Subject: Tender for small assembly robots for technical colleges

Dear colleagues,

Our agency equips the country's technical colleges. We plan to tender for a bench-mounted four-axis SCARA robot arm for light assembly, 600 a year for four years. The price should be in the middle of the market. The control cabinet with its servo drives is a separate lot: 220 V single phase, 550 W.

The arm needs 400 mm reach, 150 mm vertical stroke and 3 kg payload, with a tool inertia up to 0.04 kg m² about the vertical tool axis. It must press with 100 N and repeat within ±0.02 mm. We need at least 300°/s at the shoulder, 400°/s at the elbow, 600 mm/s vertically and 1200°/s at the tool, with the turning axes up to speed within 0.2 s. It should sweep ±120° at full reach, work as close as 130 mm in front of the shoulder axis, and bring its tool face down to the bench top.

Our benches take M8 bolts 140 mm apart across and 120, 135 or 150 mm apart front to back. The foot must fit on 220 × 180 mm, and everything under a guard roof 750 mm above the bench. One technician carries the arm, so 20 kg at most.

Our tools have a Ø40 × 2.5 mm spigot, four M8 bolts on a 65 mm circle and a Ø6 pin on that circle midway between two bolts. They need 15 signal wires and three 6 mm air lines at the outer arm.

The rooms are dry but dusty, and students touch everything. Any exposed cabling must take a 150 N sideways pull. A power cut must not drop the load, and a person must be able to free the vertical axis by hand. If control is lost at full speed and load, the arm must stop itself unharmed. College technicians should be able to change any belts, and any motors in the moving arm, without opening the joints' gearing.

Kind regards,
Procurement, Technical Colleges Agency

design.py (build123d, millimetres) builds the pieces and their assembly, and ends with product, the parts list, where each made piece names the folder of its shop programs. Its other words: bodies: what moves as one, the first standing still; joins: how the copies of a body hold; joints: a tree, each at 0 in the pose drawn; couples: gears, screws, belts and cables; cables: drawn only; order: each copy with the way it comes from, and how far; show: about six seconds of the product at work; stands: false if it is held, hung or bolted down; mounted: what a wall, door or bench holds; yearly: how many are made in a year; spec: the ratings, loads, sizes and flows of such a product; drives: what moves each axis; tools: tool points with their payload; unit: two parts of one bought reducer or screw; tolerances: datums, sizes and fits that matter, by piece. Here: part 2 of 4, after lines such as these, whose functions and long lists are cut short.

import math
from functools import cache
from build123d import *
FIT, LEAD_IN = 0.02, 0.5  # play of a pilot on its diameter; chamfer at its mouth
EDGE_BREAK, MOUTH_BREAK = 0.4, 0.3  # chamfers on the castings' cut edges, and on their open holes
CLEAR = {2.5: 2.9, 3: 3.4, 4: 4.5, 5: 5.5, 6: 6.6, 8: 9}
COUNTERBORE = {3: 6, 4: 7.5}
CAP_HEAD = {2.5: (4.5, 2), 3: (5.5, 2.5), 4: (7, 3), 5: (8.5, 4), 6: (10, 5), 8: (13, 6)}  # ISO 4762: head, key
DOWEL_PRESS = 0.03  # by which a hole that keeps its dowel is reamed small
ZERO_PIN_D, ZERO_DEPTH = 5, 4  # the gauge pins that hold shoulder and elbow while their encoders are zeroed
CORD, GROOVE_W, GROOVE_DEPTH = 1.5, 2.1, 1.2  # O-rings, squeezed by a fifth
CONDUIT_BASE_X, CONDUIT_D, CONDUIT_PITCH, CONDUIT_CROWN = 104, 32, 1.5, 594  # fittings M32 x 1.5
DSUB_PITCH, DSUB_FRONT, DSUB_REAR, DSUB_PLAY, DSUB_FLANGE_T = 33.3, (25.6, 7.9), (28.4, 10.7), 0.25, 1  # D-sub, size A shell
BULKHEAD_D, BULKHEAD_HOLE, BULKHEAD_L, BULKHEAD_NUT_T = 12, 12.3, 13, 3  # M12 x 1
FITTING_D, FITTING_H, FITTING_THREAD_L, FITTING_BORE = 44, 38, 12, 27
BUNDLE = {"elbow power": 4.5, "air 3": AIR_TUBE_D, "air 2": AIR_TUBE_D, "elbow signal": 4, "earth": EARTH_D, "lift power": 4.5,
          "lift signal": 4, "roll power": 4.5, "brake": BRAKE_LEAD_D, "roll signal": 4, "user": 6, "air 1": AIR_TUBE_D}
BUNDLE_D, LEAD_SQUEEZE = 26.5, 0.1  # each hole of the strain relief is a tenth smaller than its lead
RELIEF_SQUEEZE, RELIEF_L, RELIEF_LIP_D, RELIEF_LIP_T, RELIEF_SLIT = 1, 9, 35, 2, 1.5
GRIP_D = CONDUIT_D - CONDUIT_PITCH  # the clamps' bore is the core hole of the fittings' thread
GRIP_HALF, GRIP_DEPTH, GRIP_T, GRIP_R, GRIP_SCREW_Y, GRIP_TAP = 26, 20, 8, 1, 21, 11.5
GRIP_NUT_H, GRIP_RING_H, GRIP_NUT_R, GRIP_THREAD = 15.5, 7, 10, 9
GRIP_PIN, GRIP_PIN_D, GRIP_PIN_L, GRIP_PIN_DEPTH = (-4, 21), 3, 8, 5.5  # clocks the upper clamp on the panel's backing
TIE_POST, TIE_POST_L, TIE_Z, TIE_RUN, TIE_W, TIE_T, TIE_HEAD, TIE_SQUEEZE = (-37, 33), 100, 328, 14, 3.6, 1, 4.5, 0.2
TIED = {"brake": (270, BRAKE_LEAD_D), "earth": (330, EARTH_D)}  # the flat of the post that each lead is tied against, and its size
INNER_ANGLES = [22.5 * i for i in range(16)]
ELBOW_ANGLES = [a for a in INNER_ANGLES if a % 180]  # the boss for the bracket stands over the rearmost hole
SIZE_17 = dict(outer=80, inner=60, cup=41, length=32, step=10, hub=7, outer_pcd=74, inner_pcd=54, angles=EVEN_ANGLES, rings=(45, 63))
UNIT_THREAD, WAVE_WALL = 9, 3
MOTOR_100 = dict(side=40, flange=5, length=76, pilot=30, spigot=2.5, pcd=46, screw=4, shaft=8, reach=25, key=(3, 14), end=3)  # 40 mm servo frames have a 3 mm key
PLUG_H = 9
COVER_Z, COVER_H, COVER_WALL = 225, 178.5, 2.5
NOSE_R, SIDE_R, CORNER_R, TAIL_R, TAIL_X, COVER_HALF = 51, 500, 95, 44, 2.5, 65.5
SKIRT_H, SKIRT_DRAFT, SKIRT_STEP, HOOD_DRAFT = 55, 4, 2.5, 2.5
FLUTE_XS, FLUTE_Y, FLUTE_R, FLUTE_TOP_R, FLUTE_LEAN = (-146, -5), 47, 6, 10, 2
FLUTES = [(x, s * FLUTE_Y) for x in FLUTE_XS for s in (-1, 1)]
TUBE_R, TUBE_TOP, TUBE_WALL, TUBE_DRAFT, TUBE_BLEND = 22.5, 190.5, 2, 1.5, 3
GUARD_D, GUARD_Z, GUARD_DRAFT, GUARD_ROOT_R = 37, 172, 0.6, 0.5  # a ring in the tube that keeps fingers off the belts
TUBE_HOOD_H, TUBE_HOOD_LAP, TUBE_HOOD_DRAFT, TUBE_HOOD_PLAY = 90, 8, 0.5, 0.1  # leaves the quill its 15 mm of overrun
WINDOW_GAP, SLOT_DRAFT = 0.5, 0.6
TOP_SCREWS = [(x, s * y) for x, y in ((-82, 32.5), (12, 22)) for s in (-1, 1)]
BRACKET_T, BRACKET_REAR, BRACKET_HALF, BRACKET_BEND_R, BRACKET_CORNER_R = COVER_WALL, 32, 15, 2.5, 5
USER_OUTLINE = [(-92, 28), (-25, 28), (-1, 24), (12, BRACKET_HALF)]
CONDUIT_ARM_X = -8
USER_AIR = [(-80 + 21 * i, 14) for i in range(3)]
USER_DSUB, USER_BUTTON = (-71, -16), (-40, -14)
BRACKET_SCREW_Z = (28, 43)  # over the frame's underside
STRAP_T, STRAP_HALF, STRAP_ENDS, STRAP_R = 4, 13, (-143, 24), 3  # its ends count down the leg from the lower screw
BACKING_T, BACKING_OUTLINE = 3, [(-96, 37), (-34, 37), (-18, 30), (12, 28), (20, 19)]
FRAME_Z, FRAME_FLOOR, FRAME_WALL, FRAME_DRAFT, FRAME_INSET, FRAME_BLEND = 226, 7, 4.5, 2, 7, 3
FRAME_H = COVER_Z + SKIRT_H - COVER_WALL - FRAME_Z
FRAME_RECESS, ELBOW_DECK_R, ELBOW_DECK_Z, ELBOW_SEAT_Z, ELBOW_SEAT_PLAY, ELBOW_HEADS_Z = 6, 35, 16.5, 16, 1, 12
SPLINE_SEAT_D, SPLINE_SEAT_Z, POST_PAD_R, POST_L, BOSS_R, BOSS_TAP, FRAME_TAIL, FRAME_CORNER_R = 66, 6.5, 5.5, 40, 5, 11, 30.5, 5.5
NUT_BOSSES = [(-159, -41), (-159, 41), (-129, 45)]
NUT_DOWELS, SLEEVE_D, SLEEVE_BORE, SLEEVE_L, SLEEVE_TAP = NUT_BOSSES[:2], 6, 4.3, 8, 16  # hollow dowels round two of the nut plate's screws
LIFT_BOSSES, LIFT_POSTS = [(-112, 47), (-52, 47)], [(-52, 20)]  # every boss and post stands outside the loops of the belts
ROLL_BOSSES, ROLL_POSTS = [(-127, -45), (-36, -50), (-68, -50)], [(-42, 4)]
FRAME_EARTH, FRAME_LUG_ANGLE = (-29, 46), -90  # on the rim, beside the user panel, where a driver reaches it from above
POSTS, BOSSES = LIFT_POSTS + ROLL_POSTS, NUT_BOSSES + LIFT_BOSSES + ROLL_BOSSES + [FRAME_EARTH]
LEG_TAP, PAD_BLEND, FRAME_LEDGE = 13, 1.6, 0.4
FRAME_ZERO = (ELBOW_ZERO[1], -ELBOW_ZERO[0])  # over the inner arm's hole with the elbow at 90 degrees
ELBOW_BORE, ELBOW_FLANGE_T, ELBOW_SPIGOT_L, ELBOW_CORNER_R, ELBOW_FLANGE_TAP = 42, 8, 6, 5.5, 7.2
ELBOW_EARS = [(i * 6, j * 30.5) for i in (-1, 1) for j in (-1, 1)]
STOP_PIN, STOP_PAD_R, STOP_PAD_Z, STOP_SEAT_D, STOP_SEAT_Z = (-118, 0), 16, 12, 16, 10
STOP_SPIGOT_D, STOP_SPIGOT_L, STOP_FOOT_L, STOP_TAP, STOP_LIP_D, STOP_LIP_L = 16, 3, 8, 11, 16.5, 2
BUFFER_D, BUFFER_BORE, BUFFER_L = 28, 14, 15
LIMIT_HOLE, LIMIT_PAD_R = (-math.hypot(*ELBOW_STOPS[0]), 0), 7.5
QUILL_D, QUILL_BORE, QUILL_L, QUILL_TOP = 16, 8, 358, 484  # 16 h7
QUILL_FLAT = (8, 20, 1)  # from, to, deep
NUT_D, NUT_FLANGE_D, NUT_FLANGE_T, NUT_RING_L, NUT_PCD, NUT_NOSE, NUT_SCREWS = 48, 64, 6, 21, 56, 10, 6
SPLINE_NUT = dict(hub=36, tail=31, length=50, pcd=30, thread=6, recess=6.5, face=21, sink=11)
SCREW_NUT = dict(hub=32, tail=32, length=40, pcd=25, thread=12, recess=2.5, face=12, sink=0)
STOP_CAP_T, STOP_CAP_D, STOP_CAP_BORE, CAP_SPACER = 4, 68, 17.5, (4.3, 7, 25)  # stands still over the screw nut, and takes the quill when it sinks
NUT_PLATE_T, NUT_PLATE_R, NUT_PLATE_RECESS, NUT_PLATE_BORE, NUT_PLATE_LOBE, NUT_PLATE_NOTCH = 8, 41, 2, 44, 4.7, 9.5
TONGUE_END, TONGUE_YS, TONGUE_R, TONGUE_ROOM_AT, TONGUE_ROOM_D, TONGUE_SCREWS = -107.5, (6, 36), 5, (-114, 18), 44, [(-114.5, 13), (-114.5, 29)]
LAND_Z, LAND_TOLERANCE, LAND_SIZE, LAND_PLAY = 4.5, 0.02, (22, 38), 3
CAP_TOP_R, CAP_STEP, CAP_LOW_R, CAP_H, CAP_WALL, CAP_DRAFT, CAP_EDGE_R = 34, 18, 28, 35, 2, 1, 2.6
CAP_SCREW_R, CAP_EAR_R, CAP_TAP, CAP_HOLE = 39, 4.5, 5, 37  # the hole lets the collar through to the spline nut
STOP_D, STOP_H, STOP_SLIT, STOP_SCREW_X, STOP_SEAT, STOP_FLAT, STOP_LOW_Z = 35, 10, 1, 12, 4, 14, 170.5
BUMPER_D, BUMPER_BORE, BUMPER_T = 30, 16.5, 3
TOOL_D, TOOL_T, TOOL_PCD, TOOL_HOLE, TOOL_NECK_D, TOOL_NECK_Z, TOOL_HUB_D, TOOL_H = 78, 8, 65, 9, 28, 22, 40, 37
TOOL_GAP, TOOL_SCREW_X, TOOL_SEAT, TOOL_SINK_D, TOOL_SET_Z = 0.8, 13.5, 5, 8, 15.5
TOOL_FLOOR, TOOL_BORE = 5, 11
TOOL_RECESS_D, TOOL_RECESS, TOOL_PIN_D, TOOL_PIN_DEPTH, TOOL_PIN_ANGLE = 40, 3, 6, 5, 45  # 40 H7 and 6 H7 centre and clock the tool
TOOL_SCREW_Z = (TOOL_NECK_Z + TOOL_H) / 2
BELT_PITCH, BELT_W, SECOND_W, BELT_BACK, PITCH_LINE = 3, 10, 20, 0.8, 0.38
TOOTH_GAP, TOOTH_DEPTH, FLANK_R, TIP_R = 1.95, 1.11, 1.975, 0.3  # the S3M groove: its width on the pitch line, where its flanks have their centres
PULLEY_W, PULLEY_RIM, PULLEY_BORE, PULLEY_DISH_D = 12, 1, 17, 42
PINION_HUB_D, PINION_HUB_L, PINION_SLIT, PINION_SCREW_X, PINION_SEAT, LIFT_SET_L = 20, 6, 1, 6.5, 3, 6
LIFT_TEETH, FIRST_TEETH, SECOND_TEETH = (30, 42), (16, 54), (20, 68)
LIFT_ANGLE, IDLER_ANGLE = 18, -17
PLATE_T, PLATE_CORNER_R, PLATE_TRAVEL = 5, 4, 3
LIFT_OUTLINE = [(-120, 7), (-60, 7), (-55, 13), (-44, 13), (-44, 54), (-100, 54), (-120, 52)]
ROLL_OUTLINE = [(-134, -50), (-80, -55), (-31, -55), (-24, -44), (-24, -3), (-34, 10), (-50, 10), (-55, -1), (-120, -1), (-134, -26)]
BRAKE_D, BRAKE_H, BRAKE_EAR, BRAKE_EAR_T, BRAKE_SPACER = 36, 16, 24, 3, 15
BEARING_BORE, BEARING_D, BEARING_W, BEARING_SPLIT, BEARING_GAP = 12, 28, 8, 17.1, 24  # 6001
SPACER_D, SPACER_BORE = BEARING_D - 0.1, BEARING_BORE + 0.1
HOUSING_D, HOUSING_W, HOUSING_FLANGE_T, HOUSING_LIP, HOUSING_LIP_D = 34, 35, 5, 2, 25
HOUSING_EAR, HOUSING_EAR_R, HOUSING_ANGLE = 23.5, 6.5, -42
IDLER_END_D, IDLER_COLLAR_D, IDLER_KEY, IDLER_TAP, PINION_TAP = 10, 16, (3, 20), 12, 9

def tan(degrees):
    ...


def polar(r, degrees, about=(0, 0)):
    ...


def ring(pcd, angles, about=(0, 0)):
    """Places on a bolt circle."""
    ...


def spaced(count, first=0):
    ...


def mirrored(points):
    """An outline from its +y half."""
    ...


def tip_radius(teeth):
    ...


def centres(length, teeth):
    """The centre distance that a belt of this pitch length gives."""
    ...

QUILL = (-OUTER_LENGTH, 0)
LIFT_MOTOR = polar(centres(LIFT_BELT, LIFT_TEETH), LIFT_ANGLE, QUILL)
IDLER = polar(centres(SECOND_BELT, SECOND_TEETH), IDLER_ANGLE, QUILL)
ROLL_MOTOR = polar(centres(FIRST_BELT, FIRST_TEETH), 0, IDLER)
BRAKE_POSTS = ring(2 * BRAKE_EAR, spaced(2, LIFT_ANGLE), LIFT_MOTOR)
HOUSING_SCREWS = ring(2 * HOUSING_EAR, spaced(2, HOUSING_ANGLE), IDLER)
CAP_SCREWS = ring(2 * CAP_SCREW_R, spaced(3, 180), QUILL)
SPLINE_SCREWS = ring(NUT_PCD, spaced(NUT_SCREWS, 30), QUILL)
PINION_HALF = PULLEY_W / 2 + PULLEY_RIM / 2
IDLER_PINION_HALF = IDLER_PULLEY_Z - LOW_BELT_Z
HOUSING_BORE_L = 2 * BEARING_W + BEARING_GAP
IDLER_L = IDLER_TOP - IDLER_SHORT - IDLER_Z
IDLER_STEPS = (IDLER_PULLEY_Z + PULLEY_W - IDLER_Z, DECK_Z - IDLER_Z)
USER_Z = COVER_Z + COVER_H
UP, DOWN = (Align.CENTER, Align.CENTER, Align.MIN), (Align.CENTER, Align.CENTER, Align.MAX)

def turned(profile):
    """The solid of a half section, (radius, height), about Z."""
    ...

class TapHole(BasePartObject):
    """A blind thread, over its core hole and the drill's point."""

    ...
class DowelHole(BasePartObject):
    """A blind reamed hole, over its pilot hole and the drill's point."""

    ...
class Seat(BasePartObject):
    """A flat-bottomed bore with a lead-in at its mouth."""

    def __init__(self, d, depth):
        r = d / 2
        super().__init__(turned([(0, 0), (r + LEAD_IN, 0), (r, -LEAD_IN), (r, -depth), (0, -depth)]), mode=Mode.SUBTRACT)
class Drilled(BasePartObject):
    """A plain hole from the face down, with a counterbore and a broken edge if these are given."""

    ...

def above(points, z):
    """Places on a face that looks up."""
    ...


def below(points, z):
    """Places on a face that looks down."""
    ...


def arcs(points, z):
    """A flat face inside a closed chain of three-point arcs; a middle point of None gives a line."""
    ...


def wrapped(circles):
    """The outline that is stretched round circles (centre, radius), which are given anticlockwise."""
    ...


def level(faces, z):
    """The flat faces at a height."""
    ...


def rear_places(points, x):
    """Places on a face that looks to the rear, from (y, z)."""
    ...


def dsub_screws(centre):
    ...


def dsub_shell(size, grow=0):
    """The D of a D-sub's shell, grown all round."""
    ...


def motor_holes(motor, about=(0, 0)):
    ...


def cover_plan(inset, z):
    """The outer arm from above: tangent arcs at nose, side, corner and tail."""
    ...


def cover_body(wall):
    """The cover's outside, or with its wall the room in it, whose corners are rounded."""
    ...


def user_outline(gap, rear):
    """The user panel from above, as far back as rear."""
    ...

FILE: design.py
def cover_openings():
    """What is left out of the cover's wall: the panel's window, the bracket's slot, the way for the quill and the screw holes."""
    top, low = BRACKET_HALF + WINDOW_GAP, BRACKET_HALF + WINDOW_GAP + COVER_H * tan(SLOT_DRAFT)
    with BuildPart() as openings:
        with BuildSketch(Plane.XY.offset(COVER_H - COVER_WALL - 1)):
            add(user_outline(WINDOW_GAP, BRACKET_REAR - 8))
        extrude(amount=COVER_WALL + 2)
        with BuildSketch(Plane.YZ.offset(BRACKET_REAR - 10)):
            Polygon((-low, -1), (low, -1), (top, COVER_H - COVER_WALL - 1), (top, COVER_H + 1), (-top, COVER_H + 1), (-top, COVER_H - COVER_WALL - 1), align=None)
        extrude(amount=TAIL_R)
        for places, d, z in (([QUILL], GUARD_D, GUARD_Z), (FLUTES, CLEAR[3], SKIRT_H), (TOP_SCREWS, CLEAR[2.5], COVER_H)):
            with Locations(above(places, z + 1)):
                Cylinder(d / 2, COVER_WALL + 2, align=DOWN)
    return openings.part


def cover_outside():
    """The cover as a solid, with the mouth of its tube open down to the guard ring."""
    with BuildPart() as cover:
        add(cover_body(0))
        with Locations((*QUILL, TUBE_TOP)):
            Cone(TUBE_R - TUBE_WALL - (TUBE_TOP - GUARD_Z) * tan(GUARD_DRAFT), TUBE_R - TUBE_WALL, TUBE_TOP - GUARD_Z, align=DOWN, mode=Mode.SUBTRACT)
        fillet(level(cover.faces(), GUARD_Z).edges(), GUARD_ROOT_R)
    return cover.part


def make_arm_cover():
    with BuildPart() as cover:
        add(cover_outside())
        add(cover_body(COVER_WALL), mode=Mode.SUBTRACT)
        add(cover_openings(), mode=Mode.SUBTRACT)
    return cover.part


def make_tube_hood():
    """Closes the cover's tube over the upper collar's stroke; z = 0 on the tube's top."""
    room, lap, top = TUBE_R - TUBE_WALL, TUBE_R + TUBE_HOOD_PLAY, TUBE_HOOD_H - TUBE_WALL
    high, low = room - top * tan(TUBE_HOOD_DRAFT), lap + TUBE_HOOD_LAP * tan(TUBE_DRAFT)
    return turned([(0, top), (high, top), (room, 0), (lap, 0), (low, -TUBE_HOOD_LAP), (low + TUBE_WALL, -TUBE_HOOD_LAP),
                   (lap + TUBE_WALL, TUBE_WALL), (room + TUBE_WALL, 2 * TUBE_WALL), (high + TUBE_WALL, TUBE_HOOD_H - 1),
                   (high + TUBE_WALL - 1, TUBE_HOOD_H), (0, TUBE_HOOD_H)])


def leg_x(z):
    """The inside of the bracket's leg at a height over the floor."""
    return BRACKET_REAR + (USER_Z - z) * tan(HOOD_DRAFT) - BRACKET_T / math.cos(math.radians(HOOD_DRAFT))


def leg_places(out):
    """The bracket's two screws, at a distance from the frame's flat, in the frame's coordinates."""
    return [Location((leg_x(FRAME_Z + z), 0, z), (0, 90 - HOOD_DRAFT, 0)) * Pos(0, 0, out) for z in BRACKET_SCREW_Z]


def frame_outside(low=0, high=0):
    """The frame's outer wall with the flat for the bracket, with stock below and above."""
    ends = (-low, FRAME_H + high)
    with BuildPart() as body:
        loft([cover_plan(FRAME_INSET - (FRAME_H - z) * tan(FRAME_DRAFT), z) for z in ends], ruled=True)
        split(bisect_by=Plane(leg_places(0)[0]), keep=Keep.BOTTOM)
    return body.part


def frame_room_plan(z, deck):
    """The inside of the frame at a height, round the bosses on its wall and, if asked, round the deck over the elbow's reducer."""
    outward = lambda p: (p[0], p[1] + math.copysign(4 * BOSS_R, p[1]))
    webs = [(p, outward(p)) for p in BOSSES] + [(NUT_BOSSES[0], ROLL_BOSSES[0]), ((FRAME_TAIL + 1, 0), (TAIL_R, 0))]
    webs += [(a, Vector(b) * 2 - Vector(a)) for a, b in ((NUT_BOSSES[1], FLUTES[1]), (ROLL_BOSSES[1], FLUTES[2]), (FRAME_EARTH, FLUTES[3]))]
    with BuildSketch() as plan:
        add(cover_plan(FRAME_INSET + FRAME_WALL + FRAME_CORNER_R, 0))
        with Locations((FRAME_TAIL - FRAME_CORNER_R, 0)):
            Rectangle(TAIL_R, 2 * COVER_HALF, align=(Align.MIN, Align.CENTER), mode=Mode.SUBTRACT)
        for a, b in webs:
            SlotCenterPoint((Vector(a) + Vector(b)) / 2, b, 2 * (BOSS_R + FRAME_CORNER_R), mode=Mode.SUBTRACT)
        if deck:
            add(elbow_deck_plan(ELBOW_DECK_R + FRAME_CORNER_R - (FRAME_H - ELBOW_DECK_Z) * tan(FRAME_DRAFT)), mode=Mode.SUBTRACT)
        offset(amount=FRAME_CORNER_R - FRAME_LEDGE * deck - (FRAME_H - z) * tan(FRAME_DRAFT))
    return plan.face().moved(Pos(0, 0, z))


def is_corner(vertex, edges):
    ways = [e % t for e in edges for t in (0, 1) if (e @ t - Vector(vertex)).length < 1e-4]
    return abs(ways[0].dot(ways[1])) < 0.999


def elbow_deck_plan(r):
    """The raised floor over the elbow's reducer."""
    a = polar(r, 130)
    b = polar(2 * COVER_HALF, 65, a)
    return arcs([a, (-r, 0), (a[0], -a[1]), None, (b[0], -b[1]), None, b, None], 0)


def frame_room(floor, top):
    with BuildPart() as room:
        loft([frame_room_plan(z, floor < ELBOW_DECK_Z) for z in (floor, top)], ruled=True)
        fillet(room.edges().group_by(Axis.Z)[0], FRAME_BLEND)
    return room.part


def pad(r, z, top, high):
    """A round pad of radius r at top, blended into the floor at z, with stock on it."""
    lean = lambda height: r + (top - height) * tan(2 * FRAME_DRAFT)
    with BuildPart() as body:
        with BuildSketch(Plane.XZ) as half:
            Polygon((0, z - 1), (r + 2 * PAD_BLEND, z - 1), (r + 2 * PAD_BLEND, z), (lean(z), z),
                    (lean(top + PAD_BLEND + high), top + PAD_BLEND + high), (0, top + PAD_BLEND + high), align=None)
            fillet(half.vertices().sort_by_distance((lean(z), z))[0], PAD_BLEND)
            split(bisect_by=Plane.XZ.offset(-top - high), keep=Keep.TOP)
        revolve(axis=Axis.Z)
    return body.part


def frame_body(low=0, high=0):
    """The frame as cast, with stock below and on the faces that look up."""
    with BuildPart() as body:
        add(frame_outside(low, high))
        for floor, top in ((ELBOW_DECK_Z, FRAME_H + high), (FRAME_FLOOR, ELBOW_DECK_Z + 2 * FRAME_BLEND)):
            add(frame_room(floor, top), mode=Mode.SUBTRACT)
        for places, r in ((POSTS + [TIE_POST], POST_PAD_R), ([LIMIT_HOLE], LIMIT_PAD_R)):
            with Locations(places):
                add(pad(r, FRAME_FLOOR, FRAME_H - POST_L, high))
        with Locations(STOP_PIN):
            add(pad(STOP_PAD_R, FRAME_FLOOR, STOP_PAD_Z, 0))
    return body.part


NUT_HOLES = ring(NUT_PCD, spaced(NUT_SCREWS, 30))
DECK_TOP = ELBOW_DECK_Z + 2 * FRAME_BLEND


def elbow_flange_plan(grow):
    """Stretched round the motor's screws and its own."""
    screws = sorted(motor_holes(MOTOR_100) + ELBOW_EARS, key=lambda p: math.atan2(p[1], p[0]))
    return wrapped([(p, ELBOW_CORNER_R + grow) for p in screws])


def make_arm_frame():
    with BuildPart() as frame:
        add(frame_body())
        chamfer(level(frame.faces(), 0).edges() + level(frame.faces(), FRAME_H).edges(), EDGE_BREAK)
        with Locations(below([(0, 0)], 0)):
            Seat(SIZE_17["inner"], FRAME_RECESS)
        with BuildSketch(Plane.XY.offset(ELBOW_SEAT_Z)):
            add(elbow_flange_plan(ELBOW_SEAT_PLAY))
        extrude(amount=DECK_TOP - ELBOW_SEAT_Z, mode=Mode.SUBTRACT)
        with Locations((0, 0, ELBOW_SEAT_Z)):
            Seat(ELBOW_BORE, ELBOW_SEAT_Z)
        with Locations((*QUILL, SPLINE_SEAT_Z)):
            Cylinder(SPLINE_SEAT_D / 2, FRAME_FLOOR, align=UP, mode=Mode.SUBTRACT)
            Seat(NUT_D, SPLINE_SEAT_Z)
        with Locations(above(ring(SIZE_17["inner_pcd"], ELBOW_ANGLES), DECK_TOP)):
            Drilled(CLEAR[3], DECK_TOP, COUNTERBORE[3], DECK_TOP - ELBOW_HEADS_Z)
        with Locations(above(ELBOW_EARS, ELBOW_SEAT_Z)):
            TapHole(4, ELBOW_FLANGE_TAP)
        for places, d in ((SPLINE_SCREWS + POSTS + [TIE_POST], 4), ([LIMIT_HOLE], 8)):
            with Locations(below(places, 0)):
                Drilled(d, FRAME_H - POST_L)
        with Locations(below([FRAME_ZERO], 0)):
            DowelHole(ZERO_PIN_D, ZERO_DEPTH)
        with Locations(above(BOSSES[len(NUT_BOSSES):], FRAME_H)):
            TapHole(4, BOSS_TAP)
        with Locations(above(NUT_BOSSES, FRAME_H)):
            TapHole(4, SLEEVE_TAP)
        with Locations(above(NUT_DOWELS, FRAME_H)):
            DowelHole(SLEEVE_D - DOWEL_PRESS, SLEEVE_L / 2)
        with Locations(above(FLUTES, FRAME_H)):
            TapHole(3, BOSS_TAP)
        with Locations(below(CAP_SCREWS, 0)):
            TapHole(3, CAP_TAP)
        with Locations(below([STOP_PIN], 0)):
            Seat(STOP_SPIGOT_D, STOP_SPIGOT_L + LEAD_IN)
        with Locations(above([STOP_PIN], STOP_PAD_Z)):
            Drilled(CLEAR[8], STOP_PAD_Z, STOP_SEAT_D, STOP_PAD_Z - STOP_SEAT_Z)
        with Locations(leg_places(0)):
            Drilled(4, LEG_TAP)
    return frame.part


ELBOW_SPIGOT_R = (ELBOW_BORE - FIT) / 2
ELBOW_SPIGOT = [(ELBOW_SPIGOT_R - LEAD_IN, -ELBOW_SPIGOT_L), (ELBOW_SPIGOT_R, LEAD_IN - ELBOW_SPIGOT_L), (ELBOW_SPIGOT_R, 0)]


def make_elbow_flange():
    """z = 0 on the frame."""
    with BuildPart() as flange:
        with BuildSketch():
            add(elbow_flange_plan(0))
        extrude(amount=ELBOW_FLANGE_T)
        with BuildSketch(Plane.XZ):
            Polygon((0, -ELBOW_SPIGOT_L), *ELBOW_SPIGOT, (0, 0), align=None)
        revolve(axis=Axis.Z)
        with Locations((0, 0, ELBOW_FLANGE_T)):
            Seat(MOTOR_100["pilot"], ELBOW_FLANGE_T + ELBOW_SPIGOT_L)
        for places, d in ((motor_holes(MOTOR_100), 4), (ELBOW_EARS, CLEAR[4])):
            with Locations(above(places, ELBOW_FLANGE_T)):
                Drilled(d, ELBOW_FLANGE_T)
    return flange.part


STOP_PIN_END = -STOP_FOOT_L - BUFFER_L - STOP_LIP_L
STOP_PIN_PROFILE = [((STOP_SPIGOT_D - FIT) / 2 - LEAD_IN, STOP_SPIGOT_L), ((STOP_SPIGOT_D - FIT) / 2, STOP_SPIGOT_L - LEAD_IN), ((STOP_SPIGOT_D - FIT) / 2, 0),
                    (BUFFER_D / 2, 0), (BUFFER_D / 2, -STOP_FOOT_L), (BUFFER_BORE / 2, -STOP_FOOT_L), (BUFFER_BORE / 2, STOP_PIN_END + STOP_LIP_L),
                    (STOP_LIP_D / 2, STOP_PIN_END + STOP_LIP_L), (STOP_LIP_D / 2, STOP_PIN_END + 1.5), (STOP_LIP_D / 2 - 1.5, STOP_PIN_END)]


def make_stop_pin():
    """Carries the elbow's buffer, which is stretched over its lip; z = 0 at the frame."""
    with BuildPart() as pin:
        with BuildSketch(Plane.XZ):
            Polygon((0, STOP_SPIGOT_L), *STOP_PIN_PROFILE, (0, STOP_PIN_END), align=None)
        revolve(axis=Axis.Z)
        with Locations((0, 0, STOP_SPIGOT_L)):
            TapHole(8, STOP_TAP)
    return pin.part


def user_holes(backing):
    """The openings that the user panel and its backing share; the jack screws pass the panel in a slot, and are tapped into the backing."""
    with BuildSketch() as holes:
        for places, d in (([(CONDUIT_ARM_X, 0)], CONDUIT_D + 0.4), (USER_AIR + [USER_BUTTON], BULKHEAD_HOLE), (dsub_screws(USER_DSUB), 3)):
            with Locations(places):
                Circle(d / 2)
        with Locations(USER_DSUB):
            add(dsub_shell(DSUB_REAR, DSUB_PLAY))
            if not backing:
                SlotCenterToCenter(DSUB_PITCH, CLEAR[3])
    return holes.sketch


BRACKET_LOW = FRAME_Z + 1


def make_conduit_bracket():
    """The user panel, z = 0 at its top face, with the leg that runs down the cover's slot."""
    drop = USER_Z - BRACKET_LOW
    foot = Vector(BRACKET_REAR + drop * tan(HOOD_DRAFT), -drop)
    across = Vector(-BRACKET_T, 0).rotate(Axis.Z, HOOD_DRAFT)
    joint = USER_OUTLINE[-1][0] + BRACKET_CORNER_R
    with BuildPart() as bracket:
        with BuildSketch(Plane.XZ) as side:
            Polygon((joint, 0), (joint, -BRACKET_T), (leg_x(USER_Z - BRACKET_T), -BRACKET_T), foot + across, foot, (BRACKET_REAR, 0), align=None)
            for z, r in ((0, BRACKET_BEND_R + BRACKET_T), (-BRACKET_T, BRACKET_BEND_R)):
                fillet(side.vertices().sort_by_distance((BRACKET_REAR + z, z))[0], r)
        extrude(amount=BRACKET_HALF, both=True)
        with BuildSketch():
            add(user_outline(0, joint))
            add(user_holes(backing=False), mode=Mode.SUBTRACT)
        extrude(amount=-BRACKET_T)
        with Locations([Pos(0, 0, FRAME_Z - USER_Z) * p for p in leg_places(BRACKET_T)]):
            Drilled(CLEAR[4], BRACKET_T)
    return bracket.part


def make_leg_strap():
    """Welded on the bracket's leg along both edges; z = 0 on the leg, and x runs down it from the lower screw."""
    top, low = STRAP_ENDS
    screws = [((BRACKET_SCREW_Z[0] - z) / math.cos(math.radians(HOOD_DRAFT)), 0) for z in BRACKET_SCREW_Z]
    with BuildPart() as strap:
        with BuildSketch():
            with Locations(((top + low) / 2, 0)):
                RectangleRounded(low - top, 2 * STRAP_HALF, STRAP_R)
        extrude(amount=STRAP_T)
        chamfer(strap.edges().group_by(Axis.Z)[-1], EDGE_BREAK)
        with Locations(above(screws, STRAP_T)):
            Drilled(CLEAR[4], STRAP_T)
    return strap.part


def make_panel_backing():
    with BuildPart() as backing:
        with BuildSketch() as plan:
            Polygon(*mirrored(BACKING_OUTLINE), align=None)
            fillet(plan.vertices(), BRACKET_CORNER_R)
            add(user_holes(backing=True), mode=Mode.SUBTRACT)
            with Locations(TOP_SCREWS):
                Circle(2.5 / 2, mode=Mode.SUBTRACT)
            with Locations((CONDUIT_ARM_X + GRIP_PIN[0], GRIP_PIN[1])):
                Circle(CLEAR[GRIP_PIN_D] / 2, mode=Mode.SUBTRACT)
        extrude(amount=BACKING_T)
    return backing.part


def cap_body(wall):
    """The nut cover's outside, or with its wall the room in it; z = 0 at the frame."""
    lean = lambda r, depth: r - wall - depth * tan(CAP_DRAFT)
    step, floor = CAP_STEP - wall, CAP_H - wall
    with BuildPart() as body:
        with BuildSketch(Plane.XZ) as half:
            Polygon((0, 0), (0, -floor), (lean(CAP_LOW_R, floor - step), -floor), (lean(CAP_LOW_R, 0), -step),
                    (lean(CAP_TOP_R, step), -step), (lean(CAP_TOP_R, 0), 0), align=None)
            outer, inner = CAP_EDGE_R - wall, CAP_EDGE_R - CAP_WALL + wall
            for r, z, radius in ((CAP_LOW_R, -floor, outer), (CAP_TOP_R, -step, outer), (CAP_LOW_R, -step, inner)):
                fillet(half.vertices().sort_by_distance((r - wall, z))[0], radius)
        revolve(axis=Axis.Z)
    return body.part


def cap_outside():
    with BuildPart() as body:
        add(cap_body(0))
        with BuildSketch():
            with PolarLocations(CAP_TOP_R, len(CAP_SCREWS)):
                SlotCenterToCenter(2 * (CAP_SCREW_R - CAP_TOP_R), 2 * CAP_EAR_R)
        extrude(amount=-CAP_WALL)
    return body.part


def cap_openings():
    with BuildPart() as openings:
        with Locations((0, 0, -CAP_H)):
            Cylinder(CAP_HOLE / 2, CAP_WALL, align=UP)
        with PolarLocations(CAP_SCREW_R, len(CAP_SCREWS)):
            Cylinder(CLEAR[3] / 2, CAP_WALL, align=DOWN)
    return openings.part


def make_nut_cover():
    with BuildPart() as cover:
        add(cap_outside())
        add([cap_body(CAP_WALL), cap_openings()], mode=Mode.SUBTRACT)
    return cover.part


def from_quill(points):
    return [(x - QUILL[0], y) for x, y in points]


NUT_PLATE_SCREWS, TONGUE_SLOTS, (TONGUE_ROOM,) = map(from_quill, (NUT_BOSSES, TONGUE_SCREWS, [TONGUE_ROOM_AT]))


def nut_plate_outline():
    """Round the nut and the three screws, with a notch for the cover's flute and the tongue for the lift plate."""
    disc, lobes = ((0, 0), NUT_PLATE_R), [(p, NUT_PLATE_LOBE) for p in NUT_PLATE_SCREWS]
    with BuildSketch() as plan:
        add(wrapped([disc, lobes[0], disc, lobes[2], lobes[1]]))
        with Locations((FLUTE_XS[0] - QUILL[0], FLUTE_Y)):
            Circle(NUT_PLATE_NOTCH, mode=Mode.SUBTRACT)
        fillet(plan.vertices().filter_by(lambda v: is_corner(v, plan.edges())), 2)
        with Locations((0, TONGUE_YS[0])):
            Rectangle(TONGUE_END - QUILL[0], TONGUE_YS[1] - TONGUE_YS[0], align=Align.MIN)
        fillet(plan.vertices().filter_by(lambda v: is_corner(v, plan.edges())), TONGUE_R)
    return plan.sketch


def make_nut_plate():
    """Lies on the frame's milled rim, all round the nose and on three bosses."""
    with BuildPart() as plate:
        with BuildSketch():
            add(nut_plate_outline())
            with Locations(TONGUE_SLOTS):
                SlotCenterToCenter(PLATE_TRAVEL, CLEAR[4], LIFT_ANGLE, mode=Mode.SUBTRACT)
        extrude(amount=NUT_PLATE_T)
        with Locations(below([TONGUE_ROOM], 0)):
            Drilled(TONGUE_ROOM_D, LAND_Z)
        with Locations((0, 0, NUT_PLATE_T)):
            Seat(NUT_FLANGE_D, NUT_PLATE_RECESS)
            Drilled(NUT_PLATE_BORE, NUT_PLATE_T)
        for places, d in ((NUT_HOLES, 4), (NUT_PLATE_SCREWS, CLEAR[4]), (NUT_PLATE_SCREWS[:len(NUT_DOWELS)], SLEEVE_D + FIT)):
            with Locations(above(places, NUT_PLATE_T)):
                Drilled(d, NUT_PLATE_T)
    return plate.part


CAP_POSTS = NUT_HOLES[::2]


def make_stop_cap():
    with BuildPart() as cap:
        with BuildSketch():
            Circle(STOP_CAP_D / 2)
            Circle(STOP_CAP_BORE / 2, mode=Mode.SUBTRACT)
            with Locations(CAP_POSTS):
                Circle(CLEAR[4] / 2, mode=Mode.SUBTRACT)
        extrude(amount=STOP_CAP_T)
    return cap.part


LIFT_PLATE_TAPS = {4: motor_holes(MOTOR_100, LIFT_MOTOR) + TONGUE_SCREWS, 3: BRAKE_POSTS}
ROLL_PLATE_TAPS = {4: motor_holes(MOTOR_100, ROLL_MOTOR) + HOUSING_SCREWS}
LIFT_SLOTS, ROLL_SLOTS = LIFT_BOSSES + LIFT_POSTS, ROLL_BOSSES + ROLL_POSTS


def motor_plate(outline, motor, slots, angle, taps):
    """A plate that carries a motor by its pilot, and slides on its slots to tension the belt."""
    with BuildSketch() as plan:
        Polygon(*outline, align=None)
        fillet(plan.vertices(), PLATE_CORNER_R)
        with Locations(slots):
            SlotCenterToCenter(PLATE_TRAVEL, CLEAR[4], angle, mode=Mode.SUBTRACT)
        for d, places in [(MOTOR_100["pilot"], [motor]), *taps.items()]:
            with Locations(places):
                Circle(d / 2, mode=Mode.SUBTRACT)
    return plan.sketch


def tongue_land():
    """The tongue's room on the lift plate, open to its front and inner edges."""
    with BuildSketch() as plan:
        with Locations((TONGUE_END + LAND_PLAY, TONGUE_YS[1] + LAND_PLAY)):
            RectangleRounded(*LAND_SIZE, TONGUE_R, align=Align.MAX)
    return plan.sketch


def make_lift_plate():
    with BuildPart() as plate:
        with BuildSketch():
            add(motor_plate(LIFT_OUTLINE, LIFT_MOTOR, LIFT_SLOTS, LIFT_ANGLE, LIFT_PLATE_TAPS))
        extrude(amount=PLATE_T)
        with BuildSketch(Plane.XY.offset(LAND_Z)):
            add(tongue_land())
        extrude(amount=PLATE_T - LAND_Z, mode=Mode.SUBTRACT)
    return plate.part


def make_roll_plate():
    with BuildPart() as plate:
        with BuildSketch():
            add(motor_plate(ROLL_OUTLINE, ROLL_MOTOR, ROLL_SLOTS, IDLER_ANGLE, ROLL_PLATE_TAPS))
            with Locations(IDLER):
                SlotCenterToCenter(PLATE_TRAVEL, HOUSING_LIP_D, mode=Mode.SUBTRACT)
        extrude(amount=PLATE_T)
    return plate.part


HOUSING_H = HOUSING_BORE_L + HOUSING_LIP
HOUSING_OUTSIDE = [(HOUSING_D / 2 - LEAD_IN, HOUSING_H), (HOUSING_D / 2, HOUSING_H - LEAD_IN), (HOUSING_D / 2, HOUSING_FLANGE_T)]
HOUSING_SLOTS = ring(2 * HOUSING_EAR, spaced(2, HOUSING_ANGLE))
HOUSING_INSIDE = [(BEARING_D / 2 + LEAD_IN, 0), (BEARING_D / 2, LEAD_IN), (BEARING_D / 2, HOUSING_BORE_L),
                  (HOUSING_LIP_D / 2, HOUSING_BORE_L), (HOUSING_LIP_D / 2, HOUSING_H)]


def housing_flange():
    """The oval round the housing's body and its two ears."""
    return wrapped([circle for ear in HOUSING_SLOTS for circle in ((ear, HOUSING_EAR_R), ((0, 0), HOUSING_W / 2))])


def make_idler_housing():
    with BuildPart() as housing:
        with BuildSketch():
            add(housing_flange())
            Circle(BEARING_D / 2 + LEAD_IN, mode=Mode.SUBTRACT)
            with Locations(HOUSING_SLOTS):
                SlotCenterToCenter(PLATE_TRAVEL, CLEAR[4], mode=Mode.SUBTRACT)
        extrude(amount=HOUSING_FLANGE_T)
        with BuildSketch(Plane.XZ):
            Polygon(*HOUSING_OUTSIDE, (HOUSING_D / 2, 0), *HOUSING_INSIDE, align=None)
        revolve(axis=Axis.Z)
    return housing.part


def make_bearing_spacer():
    with BuildPart() as spacer:
        Cylinder(SPACER_D / 2, BEARING_GAP, align=UP)
        Hole(HOUSING_LIP_D / 2)
    return spacer.part


def make_shaft_spacer():
    with BuildPart() as spacer:
        Cylinder(IDLER_COLLAR_D / 2, BEARING_GAP, align=UP)
        Hole(SPACER_BORE / 2)
    return spacer.part


IDLER_END_R, IDLER_SEAT_R = (IDLER_END_D - FIT) / 2, (BEARING_BORE + 0.01) / 2  # bearing seat 12 k5
IDLER_KEY_Z = IDLER_STEPS[0] - 2 - IDLER_KEY[1] / 2  # one key lies in both pulleys

IDLER_PROFILE = [(IDLER_END_R - LEAD_IN, 0), (IDLER_END_R, LEAD_IN), (IDLER_END_R, IDLER_STEPS[0]),
                 (IDLER_COLLAR_D / 2, IDLER_STEPS[0]), (IDLER_COLLAR_D / 2, IDLER_STEPS[1]),
                 (IDLER_SEAT_R, IDLER_STEPS[1]), (IDLER_SEAT_R, IDLER_L - LEAD_IN), (IDLER_SEAT_R - LEAD_IN, IDLER_L)]


def key_depth(width):
    """How deep a DIN 6885 key lies in its shaft."""
    return 0.6 * width


def keyway(shaft_d, key, z):
    """The room of a key on the +x side of a shaft, its middle at z."""
    with BuildPart() as room:
        with BuildSketch(Plane((shaft_d / 2 - key_depth(key[0]), 0, z), (0, 0, 1), (1, 0, 0))):
            SlotOverall(key[1], key[0])
        extrude(amount=key[0])
    return room.part


def hub_keyway(shaft_d, width):
    """How far from the axis a hub's keyway reaches."""
    return shaft_d / 2 + width - key_depth(width) + 0.2


def make_idler_shaft():
    with BuildPart() as shaft:
        with BuildSketch(Plane.XZ):
            Polygon((0, 0), *IDLER_PROFILE, (0, IDLER_L), align=None)
        revolve(axis=Axis.Z)
        add(keyway(IDLER_END_D, IDLER_KEY, IDLER_KEY_Z), mode=Mode.SUBTRACT)
        with Locations(below([(0, 0)], 0)):
            TapHole(4, PINION_TAP)
        with Locations((0, 0, IDLER_L)):
            TapHole(6, IDLER_TAP)
    return shaft.part


def toothed(teeth):
    """The outline of an S3M pulley, with a tooth on +x: round flanks, a flat floor and rounded tips."""
    tip, centre = tip_radius(teeth), Vector(tip_radius(teeth) + PITCH_LINE, -TOOTH_GAP / 2)
    floor = Vector(tip - TOOTH_DEPTH, centre.Y + math.sqrt(FLANK_R**2 - (PITCH_LINE + TOOTH_DEPTH) ** 2))
    swing = math.acos((centre.length**2 + (tip - TIP_R) ** 2 - (FLANK_R + TIP_R) ** 2) / (2 * centre.length * (tip - TIP_R)))
    corner = centre.normalized().rotate(Axis.Z, math.degrees(swing)) * (tip - TIP_R)
    mouth, land = centre + (corner - centre).normalized() * FLANK_R, corner.normalized() * tip
    between = lambda about, a, b: about + (a + b - about * 2).normalized() * (a - about).length
    side = [floor, between(centre, floor, mouth), mouth, between(corner, mouth, land), land]
    groove = [*[Vector(p.X, -p.Y) for p in side[::-1]], None, *side, Vector(polar(tip, 180 / teeth))]
    return arcs([None if p is None else p.rotate(Axis.Z, a) for a in spaced(teeth, 180 / teeth) for p in groove], 0)


def pulley_holes(nut):
    return ring(nut["pcd"], spaced(NUT_SCREWS))


def pulley_seat(nut):
    """How far from a nut's end face the heads of its pulley's screws bear."""
    return nut["face"] - nut["recess"] - nut["sink"]


def nut_pulley(teeth, nut):
    """A pulley on a nut's end face, which is at z = 0, with its recess toward -z."""
    with BuildPart() as pulley:
        with BuildSketch(Plane.XY.offset(-nut["recess"])):
            add(toothed(teeth))
        extrude(amount=nut["face"])
        with Locations(below([(0, 0)], -nut["recess"])):
            Seat(nut["hub"], nut["recess"])
            Drilled(PULLEY_BORE, nut["face"])
        with Locations(above(pulley_holes(nut), nut["face"] - nut["recess"])):
            Drilled(CLEAR[4], nut["face"])
    return pulley.part


def make_spline_pulley():
    """Dished for the heads of its own screws and of the screw pulley's."""
    top = SPLINE_NUT["face"] - SPLINE_NUT["recess"]
    with BuildPart() as pulley:
        add(nut_pulley(SECOND_TEETH[1], SPLINE_NUT))
        with Locations((0, 0, top)):
            Seat(PULLEY_DISH_D, SPLINE_NUT["sink"])
    return pulley.part


def make_screw_pulley():
    return nut_pulley(LIFT_TEETH[1], SCREW_NUT)


def keyed_bore(shaft_d, width, length):
    """The room that a shaft and its key take in a hub, from z = 0 up."""
    with BuildPart() as room:
        Cylinder(shaft_d / 2, length, align=UP)
        Box(hub_keyway(shaft_d, width), width, length, align=(Align.MIN, Align.CENTER, Align.MIN))
    return room.part


def make_idler_pulley():
    with BuildPart() as pulley:
        with BuildSketch():
            add(toothed(FIRST_TEETH[1]))
        extrude(amount=PULLEY_W)
        with Locations((0, 0, PULLEY_W)):
            Seat(IDLER_END_D, PULLEY_W)
        add(keyed_bore(IDLER_END_D, IDLER_KEY[0], PULLEY_W), mode=Mode.SUBTRACT)
    return pulley.part


# ================================================================ harness
def bundle_places():
    """Each lead's distance from the middle of a fitting and its angle there, with even webs between them."""
    radii = [(BUNDLE_D - d) / 2 for d in BUNDLE.values()]
    halves = [math.degrees(math.asin(d / 2 / r)) for d, r in zip(BUNDLE.values(), radii)]
    web = (360 - 2 * sum(halves)) / len(BUNDLE)
    return {name: (radii[i], 2 * sum(halves[:i]) + halves[i] - halves[0] + i * web) for i, name in enumerate(BUNDLE)}


def make_strain_relief():
    """A rubber insert with a slit hole for each lead, drawn free. Its lip lies under the clamp, at z = 0, and takes the conduit's pull."""
    with BuildPart() as insert:
        Cylinder((GRIP_D + RELIEF_SQUEEZE) / 2, RELIEF_L, align=UP)
        chamfer(insert.edges().group_by(Axis.Z)[-1], LEAD_IN)
        Cylinder(RELIEF_LIP_D / 2, RELIEF_LIP_T, align=DOWN)
        with BuildSketch():
            for name, (r, angle) in bundle_places().items():
                with Locations(Pos(*polar(r, angle)) * Rot(0, 0, angle)):
                    Circle(BUNDLE[name] * (1 - LEAD_SQUEEZE) / 2)
                    Rectangle(RELIEF_LIP_D / 2, RELIEF_SLIT, align=(Align.MIN, Align.CENTER))
        extrude(amount=RELIEF_L, both=True, mode=Mode.SUBTRACT)
    return insert.part


def grip_screws(x):
    """The places of a clamp's two screws, their heads toward +x."""
    return rear_places([(s * GRIP_SCREW_Y, GRIP_T / 2) for s in (-1, 1)], x)


def clamp_plan():
    with BuildSketch() as plan:
        RectangleRounded(2 * GRIP_DEPTH, 2 * GRIP_HALF, GRIP_NUT_R)
    return plan.sketch


def make_harness_clamp():
    """The nut of the upper conduit fitting; below its thread it is the fixed half of the harness's clamp."""
    with BuildPart() as clamp:
        with BuildSketch():
            add(clamp_plan())
        extrude(amount=GRIP_NUT_H)
        with Locations((0, 0, GRIP_NUT_H)):
            Drilled(GRIP_D, GRIP_NUT_H, CONDUIT_D, GRIP_THREAD)
        Box(GRIP_DEPTH, 2 * GRIP_HALF, GRIP_NUT_H - GRIP_RING_H, align=(Align.MIN, Align.CENTER, Align.MIN), mode=Mode.SUBTRACT)
        with Locations(grip_screws(0)):
            TapHole(4, GRIP_TAP)
        with Locations(above([GRIP_PIN], GRIP_NUT_H)):
            DowelHole(GRIP_PIN_D - DOWEL_PRESS, GRIP_PIN_DEPTH)
    return clamp.part


def harness_cap_plan():
    with BuildSketch() as plan:
        Rectangle(GRIP_DEPTH, 2 * GRIP_HALF, align=(Align.MIN, Align.CENTER))
        Circle(GRIP_D / 2, mode=Mode.SUBTRACT)
        fillet(plan.vertices().filter_by(lambda v: abs(v.Y) > 1), GRIP_R)
    return plan.sketch


def make_harness_cap():
    """The loose half of either clamp. It closes on metal, with the strain relief squeezed."""
    with BuildPart() as cap:
        with BuildSketch():
            add(harness_cap_plan())
        extrude(amount=GRIP_T)
        with Locations(grip_screws(GRIP_DEPTH)):
            Drilled(CLEAR[4], GRIP_DEPTH)
    return cap.part


POST_FLATS = 7


def tied_at(name):
    """Where a lead lies against the tie post, from the post's axis."""
    angle, d = TIED[name]
    return polar((POST_FLATS + d) / 2, angle)


def make_cable_tie():
    """Drawn tight round the post and a little into its leads."""
    post = ((0, 0), POST_FLATS / math.sqrt(3))
    circles = [post] + [(tied_at(name), d / 2 - TIE_SQUEEZE) for name, (_, d) in TIED.items()]
    with BuildPart() as tie:
        with BuildSketch():
            add(wrapped([(centre, r + TIE_T) for centre, r in circles]))
            with PolarLocations(post[1] + TIE_HEAD / 2, 1, 120):
                Rectangle(TIE_HEAD, TIE_HEAD)
            add(wrapped(circles), mode=Mode.SUBTRACT)
        extrude(amount=TIE_W / 2, both=True)
    return tie.part


# ================================================================ quill fittings
CLAMP_BORE = QUILL_D


def make_stop_collar():
    """Slit toward +x; the clamp screw comes from -y."""
    r, bore, c = STOP_D / 2, CLAMP_BORE / 2, LEAD_IN
    with BuildPart() as collar:
        with BuildSketch(Plane.XZ):
            Polygon((bore + c, 0), (r - c, 0), (r, c), (r, STOP_H - c), (r - c, STOP_H), (bore, STOP_H), (bore, c), align=None)
        revolve(axis=Axis.Z)
        split(bisect_by=Plane.XZ.offset(STOP_FLAT), keep=Keep.BOTTOM)
        Box(STOP_D, STOP_SLIT, STOP_H, align=(Align.MIN, Align.CENTER, Align.MIN), mode=Mode.SUBTRACT)
        with Locations(Location((STOP_SCREW_X, -r, STOP_H / 2), (90, 0, 0))):
            Drilled(CLEAR[4], r, COUNTERBORE[4], r - STOP_SEAT)
            Drilled(4, STOP_D)
    return collar.part


def make_bump_washer():
    with BuildPart() as washer:
        Cylinder(BUMPER_D / 2, BUMPER_T, align=UP)
        Hole(BUMPER_BORE / 2)
    return washer.part


TOOL_OUTSIDE = [(TOOL_HUB_D / 2 - LEAD_IN, TOOL_H), (TOOL_HUB_D / 2, TOOL_H - LEAD_IN), (TOOL_HUB_D / 2, TOOL_NECK_Z),
                (TOOL_NECK_D / 2, TOOL_NECK_Z), (TOOL_NECK_D / 2, TOOL_T),
                (TOOL_D / 2 - LEAD_IN, TOOL_T), (TOOL_D / 2, TOOL_T - LEAD_IN), (TOOL_D / 2, LEAD_IN), (TOOL_D / 2 - LEAD_IN, 0)]
TOOL_REGISTER = [(TOOL_RECESS_D / 2 + LEAD_IN, 0), (TOOL_RECESS_D / 2, LEAD_IN), (TOOL_RECESS_D / 2, TOOL_RECESS)]
TOOL_INSIDE = [(TOOL_BORE / 2, TOOL_RECESS), (TOOL_BORE / 2, TOOL_FLOOR), (CLAMP_BORE / 2, TOOL_FLOOR), (CLAMP_BORE / 2, TOOL_H - LEAD_IN), (CLAMP_BORE / 2 + LEAD_IN, TOOL_H)]
TOOL_HOLES, TOOL_PIN = ring(TOOL_PCD, spaced(4)), polar(TOOL_PCD / 2, TOOL_PIN_ANGLE)


def tool_screws(y, z=TOOL_SCREW_Z):
    """The two clamp screws' places, their heads toward -y."""
    return [Location((s * TOOL_SCREW_X, y, z), (90, 0, 0)) for s in (-1, 1)]


def make_tool_flange():
    with BuildPart() as flange:
        with BuildSketch(Plane.XZ):
            Polygon(*TOOL_OUTSIDE, *TOOL_REGISTER, *TOOL_INSIDE, align=None)
        revolve(axis=Axis.Z)
        with Locations((0, TOOL_GAP / 2, TOOL_NECK_Z)):
            Box(TOOL_D, TOOL_D, TOOL_H, align=(Align.CENTER, Align.MAX, Align.MIN), mode=Mode.SUBTRACT)
        with Locations(above(TOOL_HOLES, TOOL_T)):
            Drilled(TOOL_HOLE, TOOL_T)
        with Locations(below([TOOL_PIN], 0)):
            DowelHole(TOOL_PIN_D, TOOL_PIN_DEPTH)
        with Locations(tool_screws(0)):
            Drilled(4, TOOL_HUB_D)
        with Locations(Location((0, -TOOL_NECK_D / 2, TOOL_SET_Z), (90, 0, 0))):
            Drilled(5, TOOL_NECK_D / 2)
    return flange.part


CLAMP_H = TOOL_H - TOOL_NECK_Z


def make_clamp_cap():
    with BuildPart() as cap:
        with BuildSketch():
            Circle(TOOL_HUB_D / 2)
            Circle(CLAMP_BORE / 2, mode=Mode.SUBTRACT)
            split(bisect_by=Plane.XZ.offset(TOOL_GAP / 2))
        extrude(amount=CLAMP_H)
        with Locations(tool_screws(-TOOL_HUB_D / 2, CLAMP_H / 2)):
            Drilled(CLEAR[4], TOOL_HUB_D, TOOL_SINK_D, TOOL_HUB_D / 2 - TOOL_SEAT)
    return cap.part


# ================================================================ bought: drives
def groove(bore, z, way):
    """An O-ring groove in a face at z, cut toward way."""
    r = (bore + CORD) / 2
    return turned([(r + i * GROOVE_W / 2, z + way * j * GROOVE_DEPTH) for i, j in ((-1, 0), (1, 0), (1, 1), (-1, 1))])


def make_circular_spline(unit):
    """With the crossed roller bearing's inner ring; z = 0 is the face toward the motor."""
    r, bore, top = (unit["inner"] - FIT) / 2, unit["cup"] / 2 + 0.6, unit["length"] - 4.1
    with BuildPart() as spline:
        add(turned([(bore, 0), (r - LEAD_IN, 0), (r, LEAD_IN), (r, top), (bore, top)]))
        add(groove(unit["rings"][0], 0, 1), mode=Mode.SUBTRACT)
        with Locations(below(ring(unit["inner_pcd"], INNER_ANGLES), 0)):
            Drilled(3, UNIT_THREAD)
    return spline.part


def make_flexspline(unit):
    """The hat, with the crossed roller bearing's outer ring and its lip seal."""
    r, race, cup, top = (unit["outer"] - FIT) / 2, unit["inner"] / 2 + 0.04, unit["cup"] / 2, unit["length"]
    with BuildPart() as spline:
        add(turned([(cup, 1), (cup + 0.55, 1), (cup + 0.55, top - 4), (race, top - 4), (race, unit["step"]),
                    (r, unit["step"]), (r, top - LEAD_IN), (r - LEAD_IN, top), (cup, top)]))
        add(groove(unit["rings"][1], top, -1), mode=Mode.SUBTRACT)
        with Locations(above(ring(unit["outer_pcd"], unit["angles"]), top)):
            Drilled(3, UNIT_THREAD)
    return spline.part


def make_wave_generator(unit, motor, tip):
    """Cam and flexible bearing on a keyed hub; tip is where the motor's shaft ends in it."""
    r, bore, hub, hole, width = unit["cup"] / 2 - 0.05, motor["shaft"] / 2, motor["shaft"] * 0.85, CLEAR[motor["end"]] / 2, motor["key"][0]
    with BuildPart() as wave:
        add(turned([(bore, -unit["hub"]), (hub, -unit["hub"]), (hub, tip + WAVE_WALL), (hole, tip + WAVE_WALL), (hole, tip), (bore, tip)]))
        add(turned([(hub, 2), (r, 2), (r, 10), (hub, 10)]))
        with Locations((0, 0, tip)):
            Box(hub_keyway(motor["shaft"], width), width, tip + unit["hub"], align=(Align.MIN, Align.CENTER, Align.MAX), mode=Mode.SUBTRACT)
    return wave.part


def rotor_profile(motor, play):
    """Shaft and magnets inside the case; z = 0 is the flange's face."""
    shaft, core, length = motor["shaft"] / 2 + play, motor["side"] / 4 + play, motor["length"]
    return [(shaft, play - 12), (core, play - 12), (core, 30 - length - play), (shaft, 30 - length - play), (shaft, 8 - length - play), (0, 8 - length - play)]


def plug_places(motor):
    """The mouths of a motor's power and encoder sockets, which open toward its rear end."""
    return [(motor["side"] / 2 + PLUG_H / 2, s * 5.5, 22 - motor["length"] + s * 6) for s in (1, -1)]


def make_motor_case(motor):
    side, shaft = motor["side"], motor["shaft"] / 2 + 0.05
    with BuildPart() as case:
        with BuildSketch():
            RectangleRounded(side, side, side / 10)
            with Locations(motor_holes(motor)):
                Circle(CLEAR[motor["screw"]] / 2, mode=Mode.SUBTRACT)
        extrude(amount=-motor["flange"])
        with BuildSketch():
            Rectangle(side, side)
            Rectangle(*[motor["pcd"] - CAP_HEAD[motor["screw"]][0] - 1] * 2, rotation=45, mode=Mode.INTERSECT)
        extrude(amount=-motor["length"])
        Cylinder((motor["pilot"] - FIT) / 2, motor["spigot"], align=UP)
        with Locations(plug_places(motor)):
            Box(PLUG_H + 4, 9, 14, align=UP)
        add(turned([(0, motor["spigot"]), (shaft, motor["spigot"]), *rotor_profile(motor, 0.05)]), mode=Mode.SUBTRACT)
    return case.part


def key_z(motor):
    return motor["reach"] - 1 - motor["key"][1] / 2


def make_motor_rotor(motor):
    r, tip = motor["shaft"] / 2, motor["reach"]
    with BuildPart() as rotor:
        add(turned([(0, tip), (r - LEAD_IN, tip), (r, tip - LEAD_IN), *rotor_profile(motor, 0)]))
        add(keyway(motor["shaft"], motor["key"], key_z(motor)), mode=Mode.SUBTRACT)
        with Locations((0, 0, tip)):
            Drilled(motor["end"], 2.5 * motor["end"])
    return rotor.part


def make_key(shaft_d, key):
    return keyway(shaft_d, key, 0)


def make_quill():
    r = QUILL_D / 2
    with BuildPart() as quill:
        add(turned([(QUILL_BORE / 2, 0), (r - LEAD_IN, 0), (r, LEAD_IN), (r, QUILL_L - LEAD_IN), (r - LEAD_IN, QUILL_L), (QUILL_BORE / 2, QUILL_L)]))
        with Locations((0, QUILL_FLAT[2] - r, QUILL_FLAT[0])):
            Box(QUILL_D, r, QUILL_FLAT[1] - QUILL_FLAT[0], align=(Align.CENTER, Align.MAX, Align.MIN), mode=Mode.SUBTRACT)
    return quill.part


NUT_RACE_R = 20


def nut_race(play):
    return [(NUT_RACE_R + play, -NUT_NOSE - 3 + play), (NUT_RACE_R + play, 3 - NUT_NOSE - NUT_RING_L - play)]


def make_nut(nut):
    """The turning part of a quill nut; z = 0 is the face for its pulley."""
    hub, tail, bore = (nut["hub"] - FIT) / 2, nut["tail"] / 2, QUILL_D / 2 + 0.03
    top, low = nut_race(0)
    with BuildPart() as body:
        add(turned([(bore, 0), (hub - LEAD_IN, 0), (hub, -LEAD_IN), (hub, top[1]), top, low, (tail, low[1]), (tail, -nut["length"]), (bore, -nut["length"])]))
        with Locations(pulley_holes(nut)):
            Drilled(4, nut["thread"])
    return body.part


def make_nut_ring():
    """The flanged outer ring of a quill nut's support bearing, with six plain holes."""
    top, low = nut_race(0.05)
    mouth, flange, r, end = NUT_RACE_R - 1.5, (NUT_FLANGE_D - FIT) / 2, (NUT_D - FIT) / 2, -NUT_NOSE - NUT_RING_L
    with BuildPart() as body:
        add(turned([(mouth, -NUT_NOSE), (flange, -NUT_NOSE), (flange, -NUT_NOSE - NUT_FLANGE_T), (r, -NUT_NOSE - NUT_FLANGE_T),
                    (r, end), (mouth, end), (mouth, low[1]), low, top, (mouth, top[1])]))
        with Locations(above(NUT_HOLES, -NUT_NOSE)):
            Drilled(CLEAR[4], NUT_FLANGE_T)
    return body.part


def flanged_pulley(teeth, half):
    """A stock pulley before it is bored, z = 0 at the belt's middle."""
    with BuildPart() as pulley:
        with BuildSketch():
            add(toothed(teeth))
        extrude(amount=half, both=True)
        with Locations([(0, 0, s * (half - PULLEY_RIM / 2)) for s in (-1, 1)]):
            Cylinder(tip_radius(teeth) + 1.7, PULLEY_RIM)
    return pulley.part


def make_lift_pinion():
    """Keyed, with a set screw over the key."""
    with BuildPart() as pinion:
        add(flanged_pulley(LIFT_TEETH[0], PINION_HALF))
        with Locations((0, 0, -PINION_HALF)):
            add(keyed_bore(MOTOR_100["shaft"], MOTOR_100["key"][0], 2 * PINION_HALF), mode=Mode.SUBTRACT)
        with Locations(Rot(0, -90, 0)):
            Drilled(3, 2 * tip_radius(LIFT_TEETH[0]))
    return pinion.part


def make_idler_pinion():
    with BuildPart() as pinion:
        add(flanged_pulley(SECOND_TEETH[0], IDLER_PINION_HALF))
        with Locations((0, 0, -IDLER_PINION_HALF)):
            add(keyed_bore(IDLER_END_D, IDLER_KEY[0], 2 * IDLER_PINION_HALF), mode=Mode.SUBTRACT)
    return pinion.part


PINION_HUB_Z = -PINION_HALF - PINION_HUB_L / 2
PINION_SCREW = Location((PINION_SCREW_X, -PINION_SEAT, PINION_HUB_Z), (90, 0, 0))


def make_roll_pinion():
    """With a clamp hub, slit toward +x and parted from the teeth over half its round."""
    with BuildPart() as pinion:
        add(flanged_pulley(FIRST_TEETH[0], PINION_HALF))
        with Locations((0, 0, PINION_HUB_Z)):
            Cylinder(PINION_HUB_D / 2, PINION_HUB_L)
            Box(PINION_HUB_D, PINION_SLIT, PINION_HUB_L, align=(Align.MIN, Align.CENTER, Align.CENTER), mode=Mode.SUBTRACT)
        with Locations((0, 0, -PINION_HALF)):
            Box(PINION_HUB_D, PINION_HUB_D + 1, PINION_SLIT / 2, align=(Align.MIN, Align.CENTER, Align.MAX), mode=Mode.SUBTRACT)
        Hole(MOTOR_100["shaft"] / 2)
        with Locations(PINION_SCREW * Pos(0, 0, PINION_HUB_D)):
            Drilled(CLEAR[2.5], PINION_HUB_D + PINION_SEAT, CAP_HEAD[2.5][0] + 0.2, PINION_HUB_D)
            Drilled(2.5, 2 * PINION_HUB_D)
    return pinion.part


def make_belt(length, teeth, width):
    """The back of a toothed belt, from the large pulley at the origin along +x; its teeth are left off."""
    span, (small, large) = centres(length, teeth), map(tip_radius, teeth)
    lean = math.degrees(math.acos((large - small) / span))

    def loop(out):
        return arcs([polar(large + out, lean), (-large - out, 0), polar(large + out, -lean), None, polar(small + out, -lean, (span, 0)),
                     (span + small + out, 0), polar(small + out, lean, (span, 0)), None], 0)

    with BuildPart() as belt:
        with BuildSketch():
            add(loop(BELT_BACK))
            add(loop(0), mode=Mode.SUBTRACT)
        extrude(amount=width / 2, both=True)
    return belt.part


def brake_rotor_profile(play):
    hub, disc = 7.5 + play, BRAKE_D / 2 - 3 + play
    return [(hub, 0), (hub, play - 2), (disc, play - 2), (disc, -4 - play), (hub, -4 - play), (hub, -6 - play)]


def make_brake_body():
    """Coil, springs, armature and cover plate; z = 0 is the face toward the pulley."""
    with BuildPart() as brake:
        Cylinder(BRAKE_D / 2, BRAKE_H, align=DOWN)
        with BuildSketch():
            SlotCenterToCenter(2 * BRAKE_EAR, 8)
            with Locations((-BRAKE_EAR, 0), (BRAKE_EAR, 0)):
                Circle(CLEAR[3] / 2, mode=Mode.SUBTRACT)
        extrude(amount=-BRAKE_EAR_T)
        add(turned([(0, 0), *brake_rotor_profile(0.1), (5, -6.1), (5, -BRAKE_H), (0, -BRAKE_H)]), mode=Mode.SUBTRACT)
    return brake.part


def make_brake_rotor():
    """On the same key as the lift pinion."""
    with BuildPart() as rotor:
        add(turned([(0, 0), *brake_rotor_profile(0), (0, -6)]))
        with Locations((0, 0, -BRAKE_H)):
            add(keyed_bore(MOTOR_100["shaft"], MOTOR_100["key"][0], BRAKE_H), mode=Mode.SUBTRACT)
    return rotor.part


# ================================================================ bought: connectors and fittings
def hexagon(across_flats, z0, z1):
    with BuildPart() as prism:
        with BuildSketch(Plane.XY.offset(z0)):
            RegularPolygon(across_flats / 2, 6, major_radius=False)
        extrude(amount=z1 - z0)
    return prism.part


FITTING_MOUTH, FITTING_FLATS, FITTING_TURN = 14, 41, 25


def make_conduit_fitting():
    r, mouth, bore, thread = FITTING_D / 2, CONDUIT_D / 2 + 0.3, FITTING_BORE / 2, CONDUIT_D / 2
    with BuildPart() as fitting:
        add(hexagon(FITTING_FLATS, 0, FITTING_MOUTH))
        add(turned([(0, 0), (r - 1, 0), (r + 0.6, 1.5), (r + 0.6, FITTING_MOUTH), (0, FITTING_MOUTH)]), mode=Mode.INTERSECT)
        add(turned([(0, -FITTING_THREAD_L), (thread, -FITTING_THREAD_L), (thread, FITTING_MOUTH), (r, FITTING_MOUTH),
                    (r, FITTING_H - 1.5), (r - 1.5, FITTING_H), (0, FITTING_H)]))
        with Locations((0, 0, FITTING_H)):
            Drilled(2 * bore, FITTING_H + FITTING_THREAD_L, 2 * mouth, FITTING_H - FITTING_MOUTH)
    return fitting.part


def make_lock_nut(d, across_flats, thickness):
    with BuildPart() as nut:
        add(hexagon(across_flats, -thickness, 0))
        Hole(d / 2)
    return nut.part
